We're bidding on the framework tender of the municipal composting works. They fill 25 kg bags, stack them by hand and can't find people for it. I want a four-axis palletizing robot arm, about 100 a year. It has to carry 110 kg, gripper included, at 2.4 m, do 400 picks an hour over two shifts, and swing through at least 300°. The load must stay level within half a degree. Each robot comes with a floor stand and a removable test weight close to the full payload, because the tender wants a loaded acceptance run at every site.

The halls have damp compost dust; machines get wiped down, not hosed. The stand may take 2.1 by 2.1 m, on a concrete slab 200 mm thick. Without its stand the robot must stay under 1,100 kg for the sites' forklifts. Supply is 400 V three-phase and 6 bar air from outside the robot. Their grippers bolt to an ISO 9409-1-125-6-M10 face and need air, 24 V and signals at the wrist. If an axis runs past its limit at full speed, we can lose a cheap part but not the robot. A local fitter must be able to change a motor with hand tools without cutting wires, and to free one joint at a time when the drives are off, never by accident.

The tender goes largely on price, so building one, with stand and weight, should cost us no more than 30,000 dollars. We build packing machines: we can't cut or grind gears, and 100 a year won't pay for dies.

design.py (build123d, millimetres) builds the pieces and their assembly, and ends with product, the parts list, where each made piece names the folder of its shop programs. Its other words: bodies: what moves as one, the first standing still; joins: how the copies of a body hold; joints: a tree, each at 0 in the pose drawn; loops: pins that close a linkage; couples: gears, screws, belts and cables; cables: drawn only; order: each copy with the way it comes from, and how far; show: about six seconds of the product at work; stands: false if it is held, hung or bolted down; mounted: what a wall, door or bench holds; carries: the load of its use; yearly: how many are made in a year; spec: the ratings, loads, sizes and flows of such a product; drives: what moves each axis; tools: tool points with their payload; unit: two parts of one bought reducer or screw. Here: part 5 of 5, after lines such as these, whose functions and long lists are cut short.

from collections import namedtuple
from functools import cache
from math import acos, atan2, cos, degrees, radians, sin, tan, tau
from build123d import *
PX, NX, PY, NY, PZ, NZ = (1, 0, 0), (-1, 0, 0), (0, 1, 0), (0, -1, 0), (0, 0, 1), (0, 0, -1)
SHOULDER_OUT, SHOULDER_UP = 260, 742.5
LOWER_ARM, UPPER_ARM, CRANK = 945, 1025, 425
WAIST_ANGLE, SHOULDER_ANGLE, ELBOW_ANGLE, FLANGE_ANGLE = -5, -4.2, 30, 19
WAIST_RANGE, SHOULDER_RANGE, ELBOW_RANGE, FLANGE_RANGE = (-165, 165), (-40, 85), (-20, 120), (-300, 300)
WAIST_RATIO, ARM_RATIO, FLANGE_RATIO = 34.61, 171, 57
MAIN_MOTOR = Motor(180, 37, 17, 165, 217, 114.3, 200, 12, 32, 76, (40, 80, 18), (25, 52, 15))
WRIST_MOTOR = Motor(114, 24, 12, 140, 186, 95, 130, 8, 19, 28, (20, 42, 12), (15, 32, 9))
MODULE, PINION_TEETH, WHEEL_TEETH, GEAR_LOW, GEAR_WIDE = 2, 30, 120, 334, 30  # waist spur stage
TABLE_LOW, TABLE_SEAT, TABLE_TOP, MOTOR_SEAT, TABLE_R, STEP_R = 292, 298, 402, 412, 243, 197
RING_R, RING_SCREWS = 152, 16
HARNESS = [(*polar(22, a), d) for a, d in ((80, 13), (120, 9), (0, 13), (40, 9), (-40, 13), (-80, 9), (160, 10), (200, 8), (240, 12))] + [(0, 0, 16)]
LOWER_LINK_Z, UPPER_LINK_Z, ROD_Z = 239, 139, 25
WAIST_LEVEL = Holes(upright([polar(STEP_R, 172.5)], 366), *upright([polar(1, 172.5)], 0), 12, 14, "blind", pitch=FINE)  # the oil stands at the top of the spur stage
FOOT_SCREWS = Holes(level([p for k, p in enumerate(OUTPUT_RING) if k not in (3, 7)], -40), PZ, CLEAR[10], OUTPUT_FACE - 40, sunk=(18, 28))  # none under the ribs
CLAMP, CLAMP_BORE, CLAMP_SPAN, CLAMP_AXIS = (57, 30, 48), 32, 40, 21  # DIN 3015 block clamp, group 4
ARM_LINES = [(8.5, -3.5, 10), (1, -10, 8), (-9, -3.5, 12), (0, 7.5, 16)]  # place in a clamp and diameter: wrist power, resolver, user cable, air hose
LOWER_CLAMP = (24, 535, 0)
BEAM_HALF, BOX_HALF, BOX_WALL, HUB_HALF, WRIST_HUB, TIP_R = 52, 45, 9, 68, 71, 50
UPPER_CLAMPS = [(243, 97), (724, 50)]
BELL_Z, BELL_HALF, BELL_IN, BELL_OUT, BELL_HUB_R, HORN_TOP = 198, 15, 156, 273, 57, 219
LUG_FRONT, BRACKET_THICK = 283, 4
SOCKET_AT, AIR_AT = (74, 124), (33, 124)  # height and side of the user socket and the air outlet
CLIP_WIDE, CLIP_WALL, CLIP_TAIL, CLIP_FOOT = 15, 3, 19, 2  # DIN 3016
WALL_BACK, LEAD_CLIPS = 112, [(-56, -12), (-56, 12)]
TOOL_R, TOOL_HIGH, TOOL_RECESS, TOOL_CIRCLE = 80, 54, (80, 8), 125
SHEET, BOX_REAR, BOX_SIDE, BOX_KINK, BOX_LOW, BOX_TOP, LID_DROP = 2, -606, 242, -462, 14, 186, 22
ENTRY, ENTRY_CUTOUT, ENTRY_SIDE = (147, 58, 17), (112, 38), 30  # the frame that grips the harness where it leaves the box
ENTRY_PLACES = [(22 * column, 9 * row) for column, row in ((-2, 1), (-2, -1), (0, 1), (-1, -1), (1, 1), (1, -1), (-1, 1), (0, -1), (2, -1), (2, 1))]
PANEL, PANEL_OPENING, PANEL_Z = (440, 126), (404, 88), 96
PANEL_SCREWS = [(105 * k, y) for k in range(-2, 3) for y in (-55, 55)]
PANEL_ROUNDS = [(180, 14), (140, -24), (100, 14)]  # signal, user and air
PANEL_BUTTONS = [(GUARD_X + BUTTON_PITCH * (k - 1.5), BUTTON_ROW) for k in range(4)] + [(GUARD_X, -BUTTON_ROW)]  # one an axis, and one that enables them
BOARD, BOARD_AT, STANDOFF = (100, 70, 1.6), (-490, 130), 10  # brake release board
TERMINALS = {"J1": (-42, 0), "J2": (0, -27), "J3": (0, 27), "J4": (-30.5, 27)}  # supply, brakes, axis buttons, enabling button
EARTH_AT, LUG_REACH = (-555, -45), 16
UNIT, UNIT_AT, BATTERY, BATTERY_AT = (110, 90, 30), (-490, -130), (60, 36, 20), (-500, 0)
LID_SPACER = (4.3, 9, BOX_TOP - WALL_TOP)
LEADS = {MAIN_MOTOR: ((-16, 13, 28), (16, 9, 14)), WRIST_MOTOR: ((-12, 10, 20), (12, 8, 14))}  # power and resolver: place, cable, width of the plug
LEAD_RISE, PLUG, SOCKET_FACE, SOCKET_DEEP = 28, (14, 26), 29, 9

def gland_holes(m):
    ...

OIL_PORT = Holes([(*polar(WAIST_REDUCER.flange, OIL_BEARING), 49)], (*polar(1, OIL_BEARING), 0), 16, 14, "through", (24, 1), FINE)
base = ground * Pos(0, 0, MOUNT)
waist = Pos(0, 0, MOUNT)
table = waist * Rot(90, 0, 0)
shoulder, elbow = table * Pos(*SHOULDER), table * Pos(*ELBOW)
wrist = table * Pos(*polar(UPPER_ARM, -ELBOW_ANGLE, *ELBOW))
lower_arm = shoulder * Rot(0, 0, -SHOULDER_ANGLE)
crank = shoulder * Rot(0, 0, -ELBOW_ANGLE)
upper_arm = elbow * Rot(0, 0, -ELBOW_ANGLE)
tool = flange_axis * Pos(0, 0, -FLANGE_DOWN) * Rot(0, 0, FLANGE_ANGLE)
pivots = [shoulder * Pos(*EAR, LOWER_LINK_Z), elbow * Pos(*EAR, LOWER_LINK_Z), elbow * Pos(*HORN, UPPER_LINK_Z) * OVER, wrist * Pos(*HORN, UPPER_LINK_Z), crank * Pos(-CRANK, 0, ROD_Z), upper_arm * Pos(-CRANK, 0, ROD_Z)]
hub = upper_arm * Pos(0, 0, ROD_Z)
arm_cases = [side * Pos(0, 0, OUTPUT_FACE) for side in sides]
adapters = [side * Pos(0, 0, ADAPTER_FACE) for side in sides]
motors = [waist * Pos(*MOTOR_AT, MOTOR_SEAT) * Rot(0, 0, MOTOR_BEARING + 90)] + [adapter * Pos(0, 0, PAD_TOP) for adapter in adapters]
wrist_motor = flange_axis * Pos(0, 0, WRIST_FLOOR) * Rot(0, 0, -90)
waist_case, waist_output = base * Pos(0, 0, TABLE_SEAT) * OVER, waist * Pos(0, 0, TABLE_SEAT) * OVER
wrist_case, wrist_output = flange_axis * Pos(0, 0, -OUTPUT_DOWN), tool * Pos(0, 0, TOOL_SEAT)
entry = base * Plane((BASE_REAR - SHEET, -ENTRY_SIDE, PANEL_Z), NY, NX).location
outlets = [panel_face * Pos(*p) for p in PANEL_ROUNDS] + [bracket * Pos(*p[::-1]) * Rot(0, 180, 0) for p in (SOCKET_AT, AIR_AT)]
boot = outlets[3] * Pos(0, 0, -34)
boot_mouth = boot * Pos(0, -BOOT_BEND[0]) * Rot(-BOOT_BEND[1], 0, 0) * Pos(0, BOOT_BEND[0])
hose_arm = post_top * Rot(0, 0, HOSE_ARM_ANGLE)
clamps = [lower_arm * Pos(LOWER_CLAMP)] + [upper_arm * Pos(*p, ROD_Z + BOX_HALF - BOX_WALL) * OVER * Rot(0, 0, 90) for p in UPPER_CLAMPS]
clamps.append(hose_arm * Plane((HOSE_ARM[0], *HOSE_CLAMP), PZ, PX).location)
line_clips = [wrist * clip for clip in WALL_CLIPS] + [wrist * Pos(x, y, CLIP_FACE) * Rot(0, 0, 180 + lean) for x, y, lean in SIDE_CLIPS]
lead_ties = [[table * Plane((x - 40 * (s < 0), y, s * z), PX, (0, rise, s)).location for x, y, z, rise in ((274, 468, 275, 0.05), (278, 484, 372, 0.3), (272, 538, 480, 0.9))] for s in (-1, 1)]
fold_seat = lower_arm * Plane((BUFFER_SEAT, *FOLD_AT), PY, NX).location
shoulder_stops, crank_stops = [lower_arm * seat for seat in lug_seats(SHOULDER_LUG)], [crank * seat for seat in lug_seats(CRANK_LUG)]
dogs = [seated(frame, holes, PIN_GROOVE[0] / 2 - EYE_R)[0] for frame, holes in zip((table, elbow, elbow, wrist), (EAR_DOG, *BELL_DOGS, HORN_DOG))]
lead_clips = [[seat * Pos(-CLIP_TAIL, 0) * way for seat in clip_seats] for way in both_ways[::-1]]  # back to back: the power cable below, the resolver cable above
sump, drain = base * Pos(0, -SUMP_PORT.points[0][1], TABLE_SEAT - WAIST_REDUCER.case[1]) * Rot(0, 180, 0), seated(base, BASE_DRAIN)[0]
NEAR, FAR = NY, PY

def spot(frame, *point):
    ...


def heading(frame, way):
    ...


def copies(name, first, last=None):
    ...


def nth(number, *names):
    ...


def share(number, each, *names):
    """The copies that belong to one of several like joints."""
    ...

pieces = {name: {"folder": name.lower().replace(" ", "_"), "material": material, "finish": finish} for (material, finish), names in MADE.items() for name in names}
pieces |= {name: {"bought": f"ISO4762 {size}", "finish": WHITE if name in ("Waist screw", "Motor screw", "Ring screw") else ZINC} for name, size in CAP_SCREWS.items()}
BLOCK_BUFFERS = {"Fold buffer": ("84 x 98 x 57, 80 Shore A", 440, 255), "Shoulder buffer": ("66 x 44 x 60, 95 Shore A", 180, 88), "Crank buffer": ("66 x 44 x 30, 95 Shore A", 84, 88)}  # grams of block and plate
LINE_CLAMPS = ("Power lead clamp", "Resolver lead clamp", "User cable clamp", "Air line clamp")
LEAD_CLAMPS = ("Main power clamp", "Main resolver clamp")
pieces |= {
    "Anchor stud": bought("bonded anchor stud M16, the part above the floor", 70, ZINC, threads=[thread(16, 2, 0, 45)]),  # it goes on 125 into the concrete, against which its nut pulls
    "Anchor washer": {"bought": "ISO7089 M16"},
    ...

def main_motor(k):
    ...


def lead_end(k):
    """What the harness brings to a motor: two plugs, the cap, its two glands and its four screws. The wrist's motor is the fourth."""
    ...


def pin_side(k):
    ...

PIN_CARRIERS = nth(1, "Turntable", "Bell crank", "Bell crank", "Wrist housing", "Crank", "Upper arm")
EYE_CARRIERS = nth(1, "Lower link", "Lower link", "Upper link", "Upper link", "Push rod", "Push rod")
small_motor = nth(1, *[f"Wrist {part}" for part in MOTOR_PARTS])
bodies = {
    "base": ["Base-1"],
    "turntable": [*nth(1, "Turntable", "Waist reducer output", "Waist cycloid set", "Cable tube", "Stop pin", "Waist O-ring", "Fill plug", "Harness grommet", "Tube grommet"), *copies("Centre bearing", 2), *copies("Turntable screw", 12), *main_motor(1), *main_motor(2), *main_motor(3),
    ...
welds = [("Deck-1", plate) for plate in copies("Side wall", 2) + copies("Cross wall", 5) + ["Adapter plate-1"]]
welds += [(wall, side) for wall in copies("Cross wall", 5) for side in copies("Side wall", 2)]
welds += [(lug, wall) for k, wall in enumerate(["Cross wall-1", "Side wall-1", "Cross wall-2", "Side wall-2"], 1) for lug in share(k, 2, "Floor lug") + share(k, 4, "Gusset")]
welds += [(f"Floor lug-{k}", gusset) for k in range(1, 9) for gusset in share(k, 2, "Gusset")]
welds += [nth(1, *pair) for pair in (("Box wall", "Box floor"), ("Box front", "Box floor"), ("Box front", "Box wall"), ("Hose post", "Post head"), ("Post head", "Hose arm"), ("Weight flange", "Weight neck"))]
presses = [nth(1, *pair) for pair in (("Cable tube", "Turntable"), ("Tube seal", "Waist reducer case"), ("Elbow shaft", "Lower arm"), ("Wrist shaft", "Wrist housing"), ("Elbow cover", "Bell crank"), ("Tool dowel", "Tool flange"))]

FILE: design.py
presses += [(copy, seat) for seat, fitted in {
    "Box wall-1": copies("Clinch nut", 13),
    "Box front-1": copies("Clinch nut", 18, 23),
    "Adapter plate-1": copies("Base dowel", 2),
    "Crank-1": [*copies("Crank dowel", 3), *nth(1, "Crank seal", "Crank cover")],
    "Box floor-1": [*copies("Standoff", 4), *copies("Clinch nut", 14, 17), "Earth stud-1"],
    "Cable tube-1": ["Harness grommet-1"],
    "Drain valve-3": ["Cap strap-1"],
    "Lower arm-1": ["Elbow cover-2"],
    "Upper arm-1": share(1, 2, "Elbow bearing cup", "Elbow seal", "Pivot bearing cup", "Pivot seal"),
    "Bell crank-1": [*share(2, 2, "Pivot bearing cup"), "Pivot seal-3"],
    "Wrist housing-1": copies("Wrist cover", 2)}.items() for copy in fitted]
for k, (fork, eye) in enumerate(zip(PIN_CARRIERS, EYE_CARRIERS), 1):
    presses += [(pin_side(k)[0], fork), (f"Link bearing outer-{k}", eye)] + [(seal, eye) for seal in share(k, 2, "Link seal")]
glued = [nth(1, *pair) for pair in (("Tube grommet", "Cable tube"), ("Lid gasket", "Box lid"), ("Plate gasket", "Connector plate"), ("Edge guard", "Upper arm"), ("Wear tape", "Upper arm"))] + [("Cable boot-1", "Signal socket-3")]
glued += [nth(k + 1, name, f"{name} plate") for name, count in zip(BLOCK_BUFFERS, (1, 2, 2)) for k in range(count)]  # they come bonded


def hinge(name, on, moves, frame, axis, limits=None, pose=0, **more):
    return {"name": name, "type": "hinge", "on": on, "moves": moves, "at": spot(frame), "axis": axis, **({"range": [round(a - pose, 1) for a in limits]} if limits else {}), **more}


# The controller also keeps the angle between the arms within 25 to 155 degrees: the elbow reaches -20 with the shoulder at 45 or less,
# and 120 with it at 55 or more. "after" holds the other arm at one angle, half way
# Thrust washers keep the links and the push rod from rolling on their spherical bearings
joints = [
    hinge("waist", "base", "turntable", waist, PZ, WAIST_RANGE, WAIST_ANGLE),
    hinge("shoulder", "turntable", "lower arm", shoulder, PY, SHOULDER_RANGE, SHOULDER_ANGLE, after={"elbow": sum(SHOULDER_RANGE) / 2 - ELBOW_ANGLE}),
    hinge("elbow", "turntable", "crank", shoulder, PY, ELBOW_RANGE, ELBOW_ANGLE, after={"shoulder": sum(ELBOW_RANGE) / 2 - SHOULDER_ANGLE}),
    hinge("elbow pivot", "lower arm", "upper arm", hub, PY),
    hinge("rod foot", "crank", "push rod", pivots[4], PY),
    hinge("ear pivot", "turntable", "lower link", pivots[0], PY),
    hinge("bell crank pivot", "lower arm", "bell crank", elbow * Pos(0, 0, BELL_Z), PY),
    hinge("upper link pivot", "bell crank", "upper link", pivots[2], PY),
    hinge("wrist pivot", "upper arm", "wrist", wrist, PY),
    hinge("flange", "wrist", "flange", wrist_case, PZ, FLANGE_RANGE, FLANGE_ANGLE),
    hinge("centre gear", "turntable", "centre gear", waist_output, PZ),
    hinge("waist rotor", "turntable", "waist rotor", motors[0], PZ),
    hinge("shoulder rotor", "turntable", "shoulder rotor", motors[1], PY),
    hinge("elbow rotor", "turntable", "elbow rotor", motors[2], PY),
    hinge("flange rotor", "wrist", "flange rotor", wrist_motor, PZ),
]


# ---- Order of assembly

def put(names, way=None, travel=60):
    return {"put": [names] if isinstance(names, str) else names, **({"from": way, "travel": travel} if way else {})}


def led_in(name, *moves):
    return {"put": [name], "path": [list(move) for move in moves]}


def group(name, *steps):
    return {"group": name, "steps": list(steps)}


def plug_in(k, motor):
    power, resolver, cap, *glands = lead_end(k)[:5]
    back, side = heading(motor, PZ), heading(motor, NY)
    return [group(f"cap {k}", put(cap), put(glands, side)), put([power, resolver], side, 20), put(f"@cap {k}", back), put(lead_end(k)[5:], back)]


def motor_group(k, *gear):
    back, front = heading(motors[k - 1], PZ), heading(motors[k - 1], NZ)
    return [group(f"motor {k}", put(main_motor(k) + nth(k, "Main motor rotor")), put(f"Motor O-ring-{k}", front, 100), *[put(name, front, 120) for name in gear]),
            put(f"@motor {k}", back, 250), put(share(k, 4, "Motor screw"), back, 250), *plug_in(k, motors[k - 1])]


def arm_reducer(k, out):
    unit = [*nth(k, "Arm reducer case", "Arm reducer output", "Arm cycloid set", "Arm output seal"), *share(k, 2, "Arm main bearing")]
    return [group(f"reducer {k}", put(unit), put(f"Output O-ring-{k}", heading(arm_cases[k - 1], NZ))), put(f"@reducer {k}", out, 130), put(share(k, 4, "Case screw"), out)]


def through_bolts(k, out):
    return [put(share(k, 6, "Bolt washer"), out), put(share(k, 6, "Through bolt"), out, 160)]


def side_drive(k, out):
    return [put(f"Reducer O-ring-{k}", out), put(f"Motor adapter-{k}", out), put(share(k, 4, "Washer segment"), out, 140), put(share(k, RING_SCREWS, "Ring screw"), out, 200),
            put(f"Plug ring-{k}", out, 80), put(nth(k, "Oil plug", "Drain valve"), out, 80), put(f"Level plug-{k + 1}", heading(adapters[k - 1], PX)), *motor_group(k + 1, *nth(k, "Arm input gear", "Input gear screw"))]


def link_group(name, first):
    """A link with a bearing between two circlips, seals and thrust washers in each eye; the push rod's seals hold its collars."""
    steps = [put(f"{name}-1")]
    for k in (first, first + 1):
        front, back = heading(pivots[k - 1], PZ), heading(pivots[k - 1], NZ)
        steps += [put(f"Circlip-{2 * k}", back), put(nth(k, "Link bearing outer", "Link bearing inner"), front), put(f"Circlip-{2 * k - 1}", front), put(f"Link seal-{2 * k - 1}", front), put(f"Link seal-{2 * k}", back)]
        for rings in [share(k, 2, "Thrust washer")] + [share(k - 4, 2, "Thrust collar")] * (k > 4):
            steps += [put(ring, way) for ring, way in zip(rings, (front, back))]
    return group(name.lower(), *steps)


def set_pin(k):
    return [put(f"Link pin-{k}", heading(pivots[k - 1], PZ)), put(f"Pin screw-{k}", heading(dogs[k - 1], PZ))]


def close_pivot(k):
    names = nth(k, "Link sleeve", "Pin nut", "Pivot cap", "Cap screw") if k <= 4 else [f"Fork sleeve-{k - 4}", f"Pin nut-{k}"]
    return [put(name, heading(pivots[k - 1], PZ), 30 if k <= 4 else 60) for name in names]


def screw_buffers(name, seats, first):
    """Each block on its plate, then its pair of screws."""
    return [put(names, heading(seat, PZ), 70) for k, seat in enumerate(seats) for names in (nth(k + 1, name, f"{name} plate"), share(first + k, 2, "Buffer screw"))]


def clamp_group(k):
    return group(f"clamp {k}", put(f"Cable clamp-{k}"), put(f"Clamp insert-{k}", heading(clamps[k - 1], PY)))


def taper_pair(kind, k, way):
    return put(nth(k, f"{kind} bearing cup", f"{kind} bearing cone"), way)


REARWARD, FORWARD = heading(base, NX), heading(base, PX)
along_arm = lambda x, y, z=0: (upper_arm * Pos(x, y, z)).position - upper_arm.position
# The harness is drawn in from the motors' ends with its clamps, and is laid into the entry frame before the box's lid goes on
order = [
    group("platform", put("Deck-1"), put(copies("Cross wall", 5), NZ), put(copies("Side wall", 2), NZ), put(copies("Floor lug", 8), NZ), put(copies("Gusset", 16), PZ, 150), put("Adapter plate-1", PZ)),
    put("@platform"), put(copies("Anchor stud", 8), PZ), put(copies("Anchor washer", 8), PZ), put(copies("Anchor nut", 8), PZ),
    put(copies("Base dowel", 2), PZ), put("Base-1", PZ), put("Sump valve-1", heading(drain, PZ)), put(copies("Base washer", 8), PZ), put(copies("Base bolt", 8), PZ, 200),
    group("waist reducer", put([*nth(1, "Waist reducer case", "Waist reducer output", "Waist cycloid set", "Waist output seal", "Centre gear"), *share(1, 2, "Waist main bearing", "Centre bearing")]), put("Tube seal-1", NZ), put("Sump elbow-1", NZ)),
    put("@waist reducer", PZ, 130), put(copies("Waist screw", 18), PZ, 100), *[put(name, heading(waist_case, OIL_PORT.way)) for name in ("Drain valve-3", "Cap strap-1")],
    group("box", put("Box floor-1"), put("Box wall-1", PZ), put("Box front-1", PZ), put([*copies("Standoff", 4), *copies("Clinch nut", 14, 17), "Earth stud-1"], NZ), put(copies("Clinch nut", 13), FORWARD, 20), put("Earth lug-1", PZ), put("Earth nut-1", PZ),
          put(copies("Clinch nut", 18, 21), FORWARD, 20), *[led_in(nut, (0, 0, -10), Vector(REARWARD) * 60, (0, 0, 60)) for nut in copies("Clinch nut", 22, 23)], put("Cable entry-1", REARWARD), put(copies("Entry screw", 4), REARWARD),
          put(nth(1, "Brake board", "Measurement unit", "Backup battery"), PZ, 200), put(copies("Board screw", 4) + copies("Sheet screw", 4, 7), PZ, 200)),
    put("@box", REARWARD), put(copies("Box screw", 4), REARWARD),
    group("panel", put("Connector plate-1"), put(["Power socket-1", "Air bulkhead-1", *copies("Signal socket", 2), *copies("Brake button", 5)], REARWARD), put(copies("Panel screw", 4), REARWARD),
          put(copies("Bulkhead nut", 3) + copies("Button nut", 5), FORWARD), put("Button guard-1", REARWARD), put(copies("Guard screw", 2), REARWARD), put("Hose clip-1", FORWARD),
          put("Plate gasket-1", FORWARD), put(copies("Plate spacer", len(PANEL_SCREWS)), FORWARD)),
    put("@panel", REARWARD), put(copies("Plate screw", len(PANEL_SCREWS)), REARWARD),

    group("turntable", put("Turntable-1"), put("Stop pin-1", NZ, 100), put("Stop screw-1", PZ), put(copies("Locking screw", 2), NEAR, 100), put("Level plug-1", heading(table, WAIST_LEVEL.way)), *set_pin(1)),
    put("Waist O-ring-1", PZ, 100), put("@turntable", PZ, 100), put(copies("Turntable screw", 12), PZ, 130), put("Fill plug-1", PZ),
    group("tube", put("Cable tube-1"), put("Tube grommet-1", NZ)), put("@tube", PZ, 300), put("Harness grommet-1", PZ), put(copies("Lead pillar", 3), PZ), *motor_group(1, *nth(1, "Waist pinion", "Pinion washer", "Pinion screw")),
    *[put(copies(name, 3), PZ, 30) for name in (*LEAD_CLAMPS, "Pillar screw with thread lock")],

    *arm_reducer(1, FAR), clamp_group(1), clamp_group(2), clamp_group(3),
    group("lower arm", put("Lower arm-1"), put("@clamp 1", NEAR, 100), put(copies("Clamp screw", 2), FAR, 150), put("Buffer-1", heading(lower_arm, NX)),
          *screw_buffers("Fold buffer", [fold_seat], 1), *screw_buffers("Shoulder buffer", shoulder_stops, 2)),
    led_in("@lower arm", (0, -8, 0), (0, 0, 400)), put(copies("Arm screw", len(FOOT_SCREWS.points)), NEAR, 100), *through_bolts(1, FAR),
    # The crank is hung on its journal through the near cheek's bore, so that it is centred and backed before its reducer comes
    group("crank", put("Crank-1"), put(copies("Crank dowel", 3), NEAR), put(nth(1, "Crank bearing outer", "Crank bearing inner"), NEAR), put("Crank seal-1", FAR), put("Journal sleeve-1", FAR), *screw_buffers("Crank buffer", crank_stops, 4)),
    put("@crank", NX, 500), put("Crank journal-1", NEAR, 140), put("Journal screw-1", NEAR, 160), put("Crank cover-1", NEAR),
    *arm_reducer(2, NEAR), *through_bolts(2, NEAR),
    *side_drive(1, FAR), *side_drive(2, NEAR), put(copies("Cable tie", 6), NZ, 30),

    group("upper arm", put("Upper arm-1"), *[step for kind in ("Elbow", "Pivot") for k, way in ((1, NEAR), (2, FAR)) for step in (taper_pair(kind, k, way), put(f"{kind} seal-{k}", way))],
          *[led_in(f"@clamp {k}", along_arm(0, 0, -12), along_arm(155 - x, 100 - y), along_arm(0, -170)) for k, (x, y) in zip((3, 2), UPPER_CLAMPS[::-1])], put(copies("Clamp screw", 3, 6), NEAR),
          put("Edge guard-1", FAR), put("Wear tape-1", FAR)),
    put("@upper arm", PZ, 200), put("Elbow shaft-1", NEAR, 250), put("Elbow sleeve-1", FAR, 80), put("Elbow nut-1", FAR), put("Elbow cover-2", FAR),
    link_group("Push rod", 5), put("@push rod", heading(crank, NX), 120), put(copies("Fork pin", 2), FAR, 130), *close_pivot(5), *close_pivot(6),

    group("wrist motor", put(small_motor + ["Wrist motor rotor-1"]), *[put(name, NZ) for name in nth(1, "Wrist motor O-ring", "Wrist input gear", "Wrist gear screw")]),
    group("wrist reducer", put([*nth(1, "Wrist reducer case", "Wrist reducer output", "Wrist cycloid set", "Wrist output seal"), *copies("Wrist main bearing", 2)]), put("Wrist reducer O-ring-1", PZ)),
    group("wrist", put("Wrist housing-1"), *set_pin(4), put("@wrist reducer", NZ), put(copies("Wrist case screw", 8), NZ), put("Drain O-ring-1", NZ), put("Tool flange-1", NZ), put(copies("Flange screw", 8), NZ),
          *[put(name, heading(tool, NY)) for name in nth(3, "Plug ring", "Oil plug")], put("Fill plug-2", PX), put("@wrist motor", PZ, 420), put(copies("Wrist motor screw", 4), PZ, 220), *plug_in(4, wrist_motor),
          *[put(copy, heading(clip, PZ), 30) for k, (name, clip) in enumerate(zip(LINE_CLAMPS, line_clips), 1) for copy in (f"{name}-1", f"Line clamp screw-{k}")]),
    put("@wrist", heading(upper_arm, PX), 130), put("Wrist shaft-1", NEAR, 240), put("Wrist sleeve-1", FAR), put("Pivot nut-1", FAR), put("Wrist cover-1", NEAR), put("Wrist cover-2", FAR),

    link_group("Upper link", 3), put("@upper link", NEAR), *close_pivot(4),
    group("bell crank", put("Bell crank-1"), *set_pin(2), *set_pin(3), taper_pair("Pivot", 3, NEAR), taper_pair("Pivot", 4, FAR), put("Pivot seal-3", FAR)),
    put("@bell crank", NEAR, 110), put("Pivot nut-2", NEAR), put("Elbow cover-1", NEAR), *close_pivot(3),
    link_group("Lower link", 1), put("@lower link", NEAR), *close_pivot(1), *close_pivot(2),

    group("post", put("Post head-1"), put("Hose post-1", NZ), put("Hose arm-1", NZ), put("Hose holder-1", heading(hose_arm, PX)), put(share(4, 2, "Clamp screw"), heading(hose_arm, NX))),
    put("@post", FAR), put(copies("Post screw", 2), FAR),
    group("bracket", put("Socket bracket-1"), put(["Signal socket-3", "Air bulkhead-2"], PX), put(copies("Bulkhead nut", 4, 5), NX), put("Air valve-1", PX), put("Air elbow-1", PX), put(["Cable boot-1", "Hose clip-2"], NX)),
    put("@bracket", PX), put(copies("Bracket screw", 2), PX),
    group("lid", put("Box lid-1"), put("Lid gasket-1", NZ), put(copies("Lid spacer", 2), NZ)), put("@lid", PZ), put(copies("Sheet screw", 3), REARWARD), put(copies("Panel screw", 5, 6), PZ),
    group("weight holder", put("Weight flange-1"), put("Weight neck-1", NZ)),
    put("Tool dowel-1", NZ), put("@weight holder", NZ), put(copies("Weight screw", 6), NZ), put("Test weight-1", NZ), put(copies("Weight bolt", 2), NZ, 240),
]


# ---- Harness
# The cabinet, with the mains switch and the fuses of every rail, is left out, and so is the fence that keeps hands from the linkage.
# The two-channel stop circuit (stop buttons and gate) opens the drive contactors and takes the 24 V off the brakes.
# Rail 1: 400 V three-phase from the cabinet's four drives, by the power socket: waist, shoulder and elbow motors 14 A (40 A peak), wrist motor 3.5 A (10 A peak).
#         The main motors give 1.57 N m an ampere, so their back EMF is 325 V at the elbow's 3420 rpm.
#         Each power cable has three phases, earth, a brake pair and a thermistor pair: 4 x 2.5 mm2 + 4 x 0.75, at the wrist 4 x 1 + 4 x 0.5.
#         The main motors' phases take the 40 A poles. The socket's earth goes to the box's stud, and by each motor's core to turntable and wrist.
# Rail 2: 24 V 4 A for the brakes, from the cabinet's brake contactor by the power socket to the brake board (J1). Its outputs (J2) join the four power cables
#         at the socket: three of 1 A and one of 0.5 A. A 38 V clamp on each coil closes its brake in about 40 ms.
# Rail 3: 24 V 0.2 A by the first signal socket to the measurement unit, which excites and reads the four resolvers; the 7.2 V battery keeps its turn counts.
# Rail 4: 24 V 2 A and signals for the gripper, from the second signal socket to the socket on the wrist. Air at 6 bar goes by the blue hose.
# Rail 5: 24 V 4 A service supply, by the power socket to the board's fuse (J1). An axis button (J3) frees its brake only while the enabling button (J4) is held too.
# The ten lines that pass the waist are made for torsion. They are laid untwisted with the waist at 0, are not tied to each other between their grips, and are greased in the tube.
# The waist's oil is pumped in by the coupling at its front until it leaves at the level plug, with the fill plug out as a vent, and drains by the hose from its floor.
ROBOT_CABLE, ROBOT_HOSE = "torsion-rated robot cable, PUR sheath, +/-360 deg/m", "torsion-rated robot air hose, PUR, 10 bar, +/-180 deg/m"


def run(body, frame, *rows):
    """Points of a cable: x, y, z and its direction there."""
    return [[body, spot(frame, *row[:3]), heading(frame, row[3:])] for row in rows]


def riser(k, start, onward, finish="black rubber", kind=ROBOT_CABLE):
    """Gripped in the box's entry frame and loose in the waist tube. It takes the waist's twist as far as its clip on a pillar, or the clamp in the lower arm."""
    x, y, d = HARNESS[k]
    below = run("base", base, start) + run("base", entry, *[(*ENTRY_PLACES[k], z, *NZ) for z in (ENTRY[2] + 2, -8)]) + run("base", base, (x - 75, 1.4 * y, 44 - x / 2, *PX), (x, y, 120, *PZ))
    return cable(d, below + run("turntable", waist, (x, y, MOTOR_SEAT - 16, *PZ), (x, y, MOTOR_SEAT + 12, *PZ)) + onward, finish) | {"bought": kind}


def gland(body, frame, m, k):
    x, y, z = gland_holes(m).points[k]
    return run(body, frame, (x, y - gland_holes(m).d - 4, z, *PY), (x, SOCKET_FACE + SOCKET_DEEP - PLUG[1], z, *PY))


def clipped(motor, k):
    """A main motor's lead in its clip, on its way out from the waist's axis."""
    clip = lead_clips[k][motor]
    way = 1 if heading(clip, PY)[1] * clip.position.Y > 0 else -1
    return run("turntable", clip, *[(0, s * way * CLIP_WIDE / 2, LEADS[MAIN_MOTOR][k][1] / 2 + CLIP_WALL, 0, way, 0) for s in (-1, 1)])


def waist_lead(k):
    return (run("turntable", waist, (36, 68, 488 + 19 * k, 0.4, 1, 0.1)) + clipped(0, k)
            + run("turntable", waist, (4, 292, 560 + 20 * k, -0.42, 0.9, 0.7), (-74 - 14 * k, 322, 602, -0.9, -0.42, 0)) + gland("turntable", motors[0], MAIN_MOTOR, k))


def side_lead(motor, k):
    """In an arch to its clip, out through the cheek's window, tied to its fellow, and up to the motor's cap."""
    s = 1 if motor == 2 else -1
    x = s * (k - 0.5) * LEADS[MAIN_MOTOR][1 - k][1]
    return (run("turntable", table, (95, 494 + 12 * k, s * (22 + 14 * k), 1, 0, s * 0.3)) + clipped(motor, k) + run("turntable", table, (SHOULDER_OUT + x - 38 * (s < 0), 472, s * 160, 0.35, -0.1, s))
            + [point for tie in lead_ties[motor - 1] for point in run("turntable", tie, (x, 0, -2, *PZ), (x, 0, 2, *PZ))] + gland("turntable", motors[motor], MAIN_MOTOR, k))


def arm_run(k):
    """In a slack bow round the front of the crank's journal, up the lower arm, loosely round the back of the elbow's hub, down the upper arm, out of its last far window and under the wrist's hub."""
    across, side, _ = ARM_LINES[k]

    def beside(*rows):
        return [(*(Vector(row[:3]) + Vector(-row[4], row[3]).normalized() * across + Vector(0, 0, side)), *row[3:]) for row in rows]
    inside = ROD_Z + BOX_HALF - BOX_WALL - CLAMP_AXIS
    return (run("turntable", table, *beside((110, 514, -4, *PX), (200, 520, 6, 1, 0.35, 0)))
            + run("lower arm", lower_arm, *beside((78, 14, 20, -0.25, 1, 0), (26, 92, 22, -0.35, 1, 0), (30, 220, 14, *PY), *[(LOWER_CLAMP[0], LOWER_CLAMP[1] + s * 20, CLAMP_AXIS, *PY) for s in (-1, 1)], (48, 680, ROD_Z, -0.25, 1, 0)))
            + run("upper arm", upper_arm, *beside((-108, -15, ROD_Z, -0.1, 1, 0), (-90, 84, ROD_Z, 0.55, 1, 0), (0, 126, ROD_Z, *PX), *[(x + s * 20, y, inside, *PX) for x, y in UPPER_CLAMPS for s in (-1, 1)], (850, 31, 18, 1, -0.12, -0.7), (895, 24, -30, 1, -0.15, -1), (UPPER_ARM - 80, -16, -54, 0.45, -1, 0)))
            + run("wrist", wrist, *beside((-56, -47, -52, 0.8, -0.6, 0))))


WRIST_LOOPS = [[(12, -81, -57, 1, -0.9, -0.4), (87, -152, -47, 0.75, -0.1, 1), (103, -138, -17, 0.25, 1, 0.85)],
               [(15, -68, -62, 1, -0.1, 0.2), (70, -126, -56, 0.35, -1, 0.7), (96, -133, 12, 0.55, 1, 0.85)],
               [(18, -104, -62, 0.85, -1, 0.2), (67, -166, -59, 0.4, -1, 0.45), (117, -215, 74, 0.6, 0.3, 1), (156, -152, 121, 0.25, 1, 0.1), (174, -88, 131, 0.2, 1, 0.05)],
               [(35, -105, -49, 1, -1, -0.25), (100, -188, -26, 1, -0.55, 0.95), (153, -178, 98, 1, 0.75, 0.9)]]

def wrist_loop(k):
    """A line's slack loop, which pays out as the upper arm goes down and still has 35 mm in hand at the end; then its clip."""
    way = 1 if heading(line_clips[k], PY)[2] > 0 else -1
    return run("wrist", wrist, *WRIST_LOOPS[k]) + run("wrist", line_clips[k], *[(0, s * way * CLIP_WIDE / 2, ARM_LINES[k][2] / 2 + CLIP_WALL, 0, way, 0) for s in (-1, 1)])


def wrist_lead(k):
    """From its clip a motor's lead bends straight into the gland, clear of the upper arm's back."""
    return wrist_loop(k) + run("wrist", wrist, (111 + 5 * k, 20 + 6 * k, LEAD_CLIPS[k][1] - 8 * k, 0.3 + 0.15 * k, 1, 0)) + gland("wrist", wrist_motor, WRIST_MOTOR, k)


def cable(d, through, finish="black rubber"):
    return {"d": d, "finish": finish, "through": through}


def box_lead(d, *rows):
    return cable(d, run("base", base, *rows), "grey plastic")


PANEL_FACE = BOX_REAR - LID_SPACER[2] - BRACKET_THICK
POWER_PINS, UNIT_BACK, BOARD_TOP = PANEL_FACE + 16, UNIT_AT[0] - UNIT[0] / 2, BOX_LOW - SHEET + STANDOFF + BOARD[2]
powers = [(POWER_PINS, y, PANEL_Z - 7, *PX) for y in (27, -9, -27, 9)]
resolvers = [(UNIT_BACK + x, UNIT_AT[1] + UNIT[1] / 2 - 8, BOX_LOW + UNIT[2], *PZ) for x in (8, 22, 50, 36)]
rounds = [(PANEL_FACE + deep, -u, PANEL_Z + v, *PX) for (u, v), deep in zip(PANEL_ROUNDS, (34, 34, 48))]
terminal = lambda name, along=0: (BOARD_AT[0] + TERMINALS[name][0] + along, BOARD_AT[1] + TERMINALS[name][1], BOARD_TOP + 2)
cables = [
    riser(0, powers[0], waist_lead(0)), riser(1, resolvers[0], waist_lead(1)),
    riser(2, powers[1], side_lead(1, 0), "dark grey plastic"), riser(3, resolvers[1], side_lead(1, 1), "dark grey plastic"),
    riser(4, powers[2], side_lead(2, 0), "dark grey plastic"), riser(5, resolvers[2], side_lead(2, 1), "dark grey plastic"),
    riser(6, powers[3], arm_run(0) + wrist_lead(0)), riser(7, resolvers[3], arm_run(1) + wrist_lead(1)),
    riser(8, rounds[1], arm_run(2) + wrist_loop(2) + run("wrist", boot_mouth, (0, 0, 0, *PZ)) + run("wrist", boot, (0, 0, 0, *PZ))),
    riser(9, rounds[2], arm_run(3) + wrist_loop(3) + run("wrist", wrist, (198, -14, 123, 0.2, 1, 0), (LUG_FRONT + BRACKET_THICK - 48, *AIR_AT, *PX)), "#1f7fc4 plastic", ROBOT_HOSE),
    box_lead(6, rounds[0], (UNIT_BACK + 25, UNIT_AT[1] - 32, BOX_LOW + UNIT[2], *NZ)),
    box_lead(4, (BATTERY_AT[0], BATTERY_AT[1] - BATTERY[1] / 2, 26, *NY), (UNIT_AT[0], UNIT_AT[1] + UNIT[1] / 2, 30, *NY)),
    box_lead(6, (POWER_PINS, 28, PANEL_Z + 9, *PX), (*terminal("J1"), *NZ)),
    box_lead(8, (POWER_PINS, 12, PANEL_Z + 9, *PX), (*terminal("J2"), *NZ)),
    *[box_lead(4, (PANEL_FACE + 30, -u, PANEL_Z + v, *PX), (*(terminal("J3", 10 * k - 15) if k < 4 else terminal("J4")), *NZ)) for k, (u, v) in enumerate(PANEL_BUTTONS)],
    cable(4, run("base", base, (POWER_PINS, -28, PANEL_Z + 9, *PX), (EARTH_AT[0] + LUG_REACH + 22, EARTH_AT[1], BOX_LOW + 30, *NZ), (EARTH_AT[0] + LUG_REACH, EARTH_AT[1], BOX_LOW + 3.2, *NX)), "#8fae2a plastic"),
    cable(16, run("base", sump, (0, 26, 26, *PY)) + run("base", drain, (0, 0, -42, *PZ))),
]

product = {
    "name": "Four-axis palletizing robot, 110 kg at 2.4 m",
    "yearly": 100,
    "pieces": pieces,
    "bodies": bodies,
    "joins": [[*pair, "weld"] for pair in welds] + [[*pair, "press"] for pair in presses] + [[*pair, "glue"] for pair in glued]
             + [[*nth(k, "Clamp insert", "Cable clamp"), "clamp"] for k in (1, 2, 3)] + [[*nth(k, "Hose clip", "Air bulkhead"), "clamp"] for k in (1, 2)],
    "joints": joints,
    "loops": [{"between": pair, "at": spot(pivots[k]), "axis": PY} for k, pair in ((5, ["push rod", "upper arm"]), (1, ["lower link", "bell crank"]), (3, ["upper link", "wrist"]))],
    "couples": [
        {"follows": "centre gear", "drive": "waist", "ratio": WAIST_RATIO, "between": nth(1, "Centre gear", "Waist cycloid set"), "unit": True},
        {"follows": "waist rotor", "drive": "centre gear", "ratio": -WHEEL_TEETH / PINION_TEETH, "between": nth(1, "Waist pinion", "Centre gear")},
        {"follows": "shoulder rotor", "drive": "shoulder", "ratio": ARM_RATIO, "between": nth(1, "Arm input gear", "Arm cycloid set"), "unit": True},
        {"follows": "elbow rotor", "drive": "elbow", "ratio": ARM_RATIO, "between": nth(2, "Arm input gear", "Arm cycloid set"), "unit": True},
        {"follows": "flange rotor", "drive": "flange", "ratio": FLANGE_RATIO, "between": nth(1, "Wrist input gear", "Wrist cycloid set"), "unit": True},
    ],
    # The parallelograms share the load: with 110 kg the shoulder holds 2850 N m at most and the elbow 1670, and each brake holds 5980.
    # Full speed in a quarter of a second adds 2000 and 1630; the waist, with 1320 kg m2 at full reach, takes 0.5 s and 6700 N m
    "drives": [
        {"joint": "waist", "by": nth(1, "Main motor stator", "Main motor rotor"), "rated": 2400, "peak": 7000, "speed": 145, "brake": True},
        {"joint": "shoulder", "by": nth(2, "Main motor stator", "Main motor rotor"), "rated": 3130, "peak": 7800, "speed": 110, "brake": True},
        {"joint": "elbow", "by": nth(3, "Main motor stator", "Main motor rotor"), "rated": 3130, "peak": 7800, "speed": 120, "brake": True},
        {"joint": "flange", "by": nth(1, "Wrist motor stator", "Wrist motor rotor"), "rated": 220, "peak": 650, "speed": 400, "brake": True},
    ],
    "tools": [{"on": "Tool flange-1", "at": spot(tool), "payload_kg": 110}],  # the test weight is 104 kg of this payload, and comes off when a gripper goes on
    "carries": [{"on": ["Tool flange-1"], "newtons": 1080}],
    "cables": cables,
    "order": order,
    "show": [
        {"move": {"shoulder": 42, "elbow": 22}, "seconds": 1.1},
        {"move": {"shoulder": 12, "elbow": -22}, "seconds": 1},
        {"move": {"waist": 95, "flange": -180}, "seconds": 1.3},
        {"move": {"shoulder": 64, "elbow": 8}, "seconds": 1.1},
        {"move": {"shoulder": 12, "elbow": -15}, "seconds": 1},
        {"move": {"waist": 0, "shoulder": 0, "elbow": 0, "flange": 0}, "seconds": 1.3},
    ],
    "stands": False,
    "mounted": copies("Floor lug", 8) + copies("Anchor stud", 8),
    "spec": {"grams": 990000 + 522000 + 104000,
             "volts": 400,
             "mates": [["Tool flange-1", f"PCD {TOOL_CIRCLE}"]],
             "flows": [{"of": "air", "bar": 6, "in": spot(outlets[4], 0, 0, -45), "out": spot(outlets[4], 0, 23, 82), "bore": 8}]},  # from the hose's end to the outlet
}
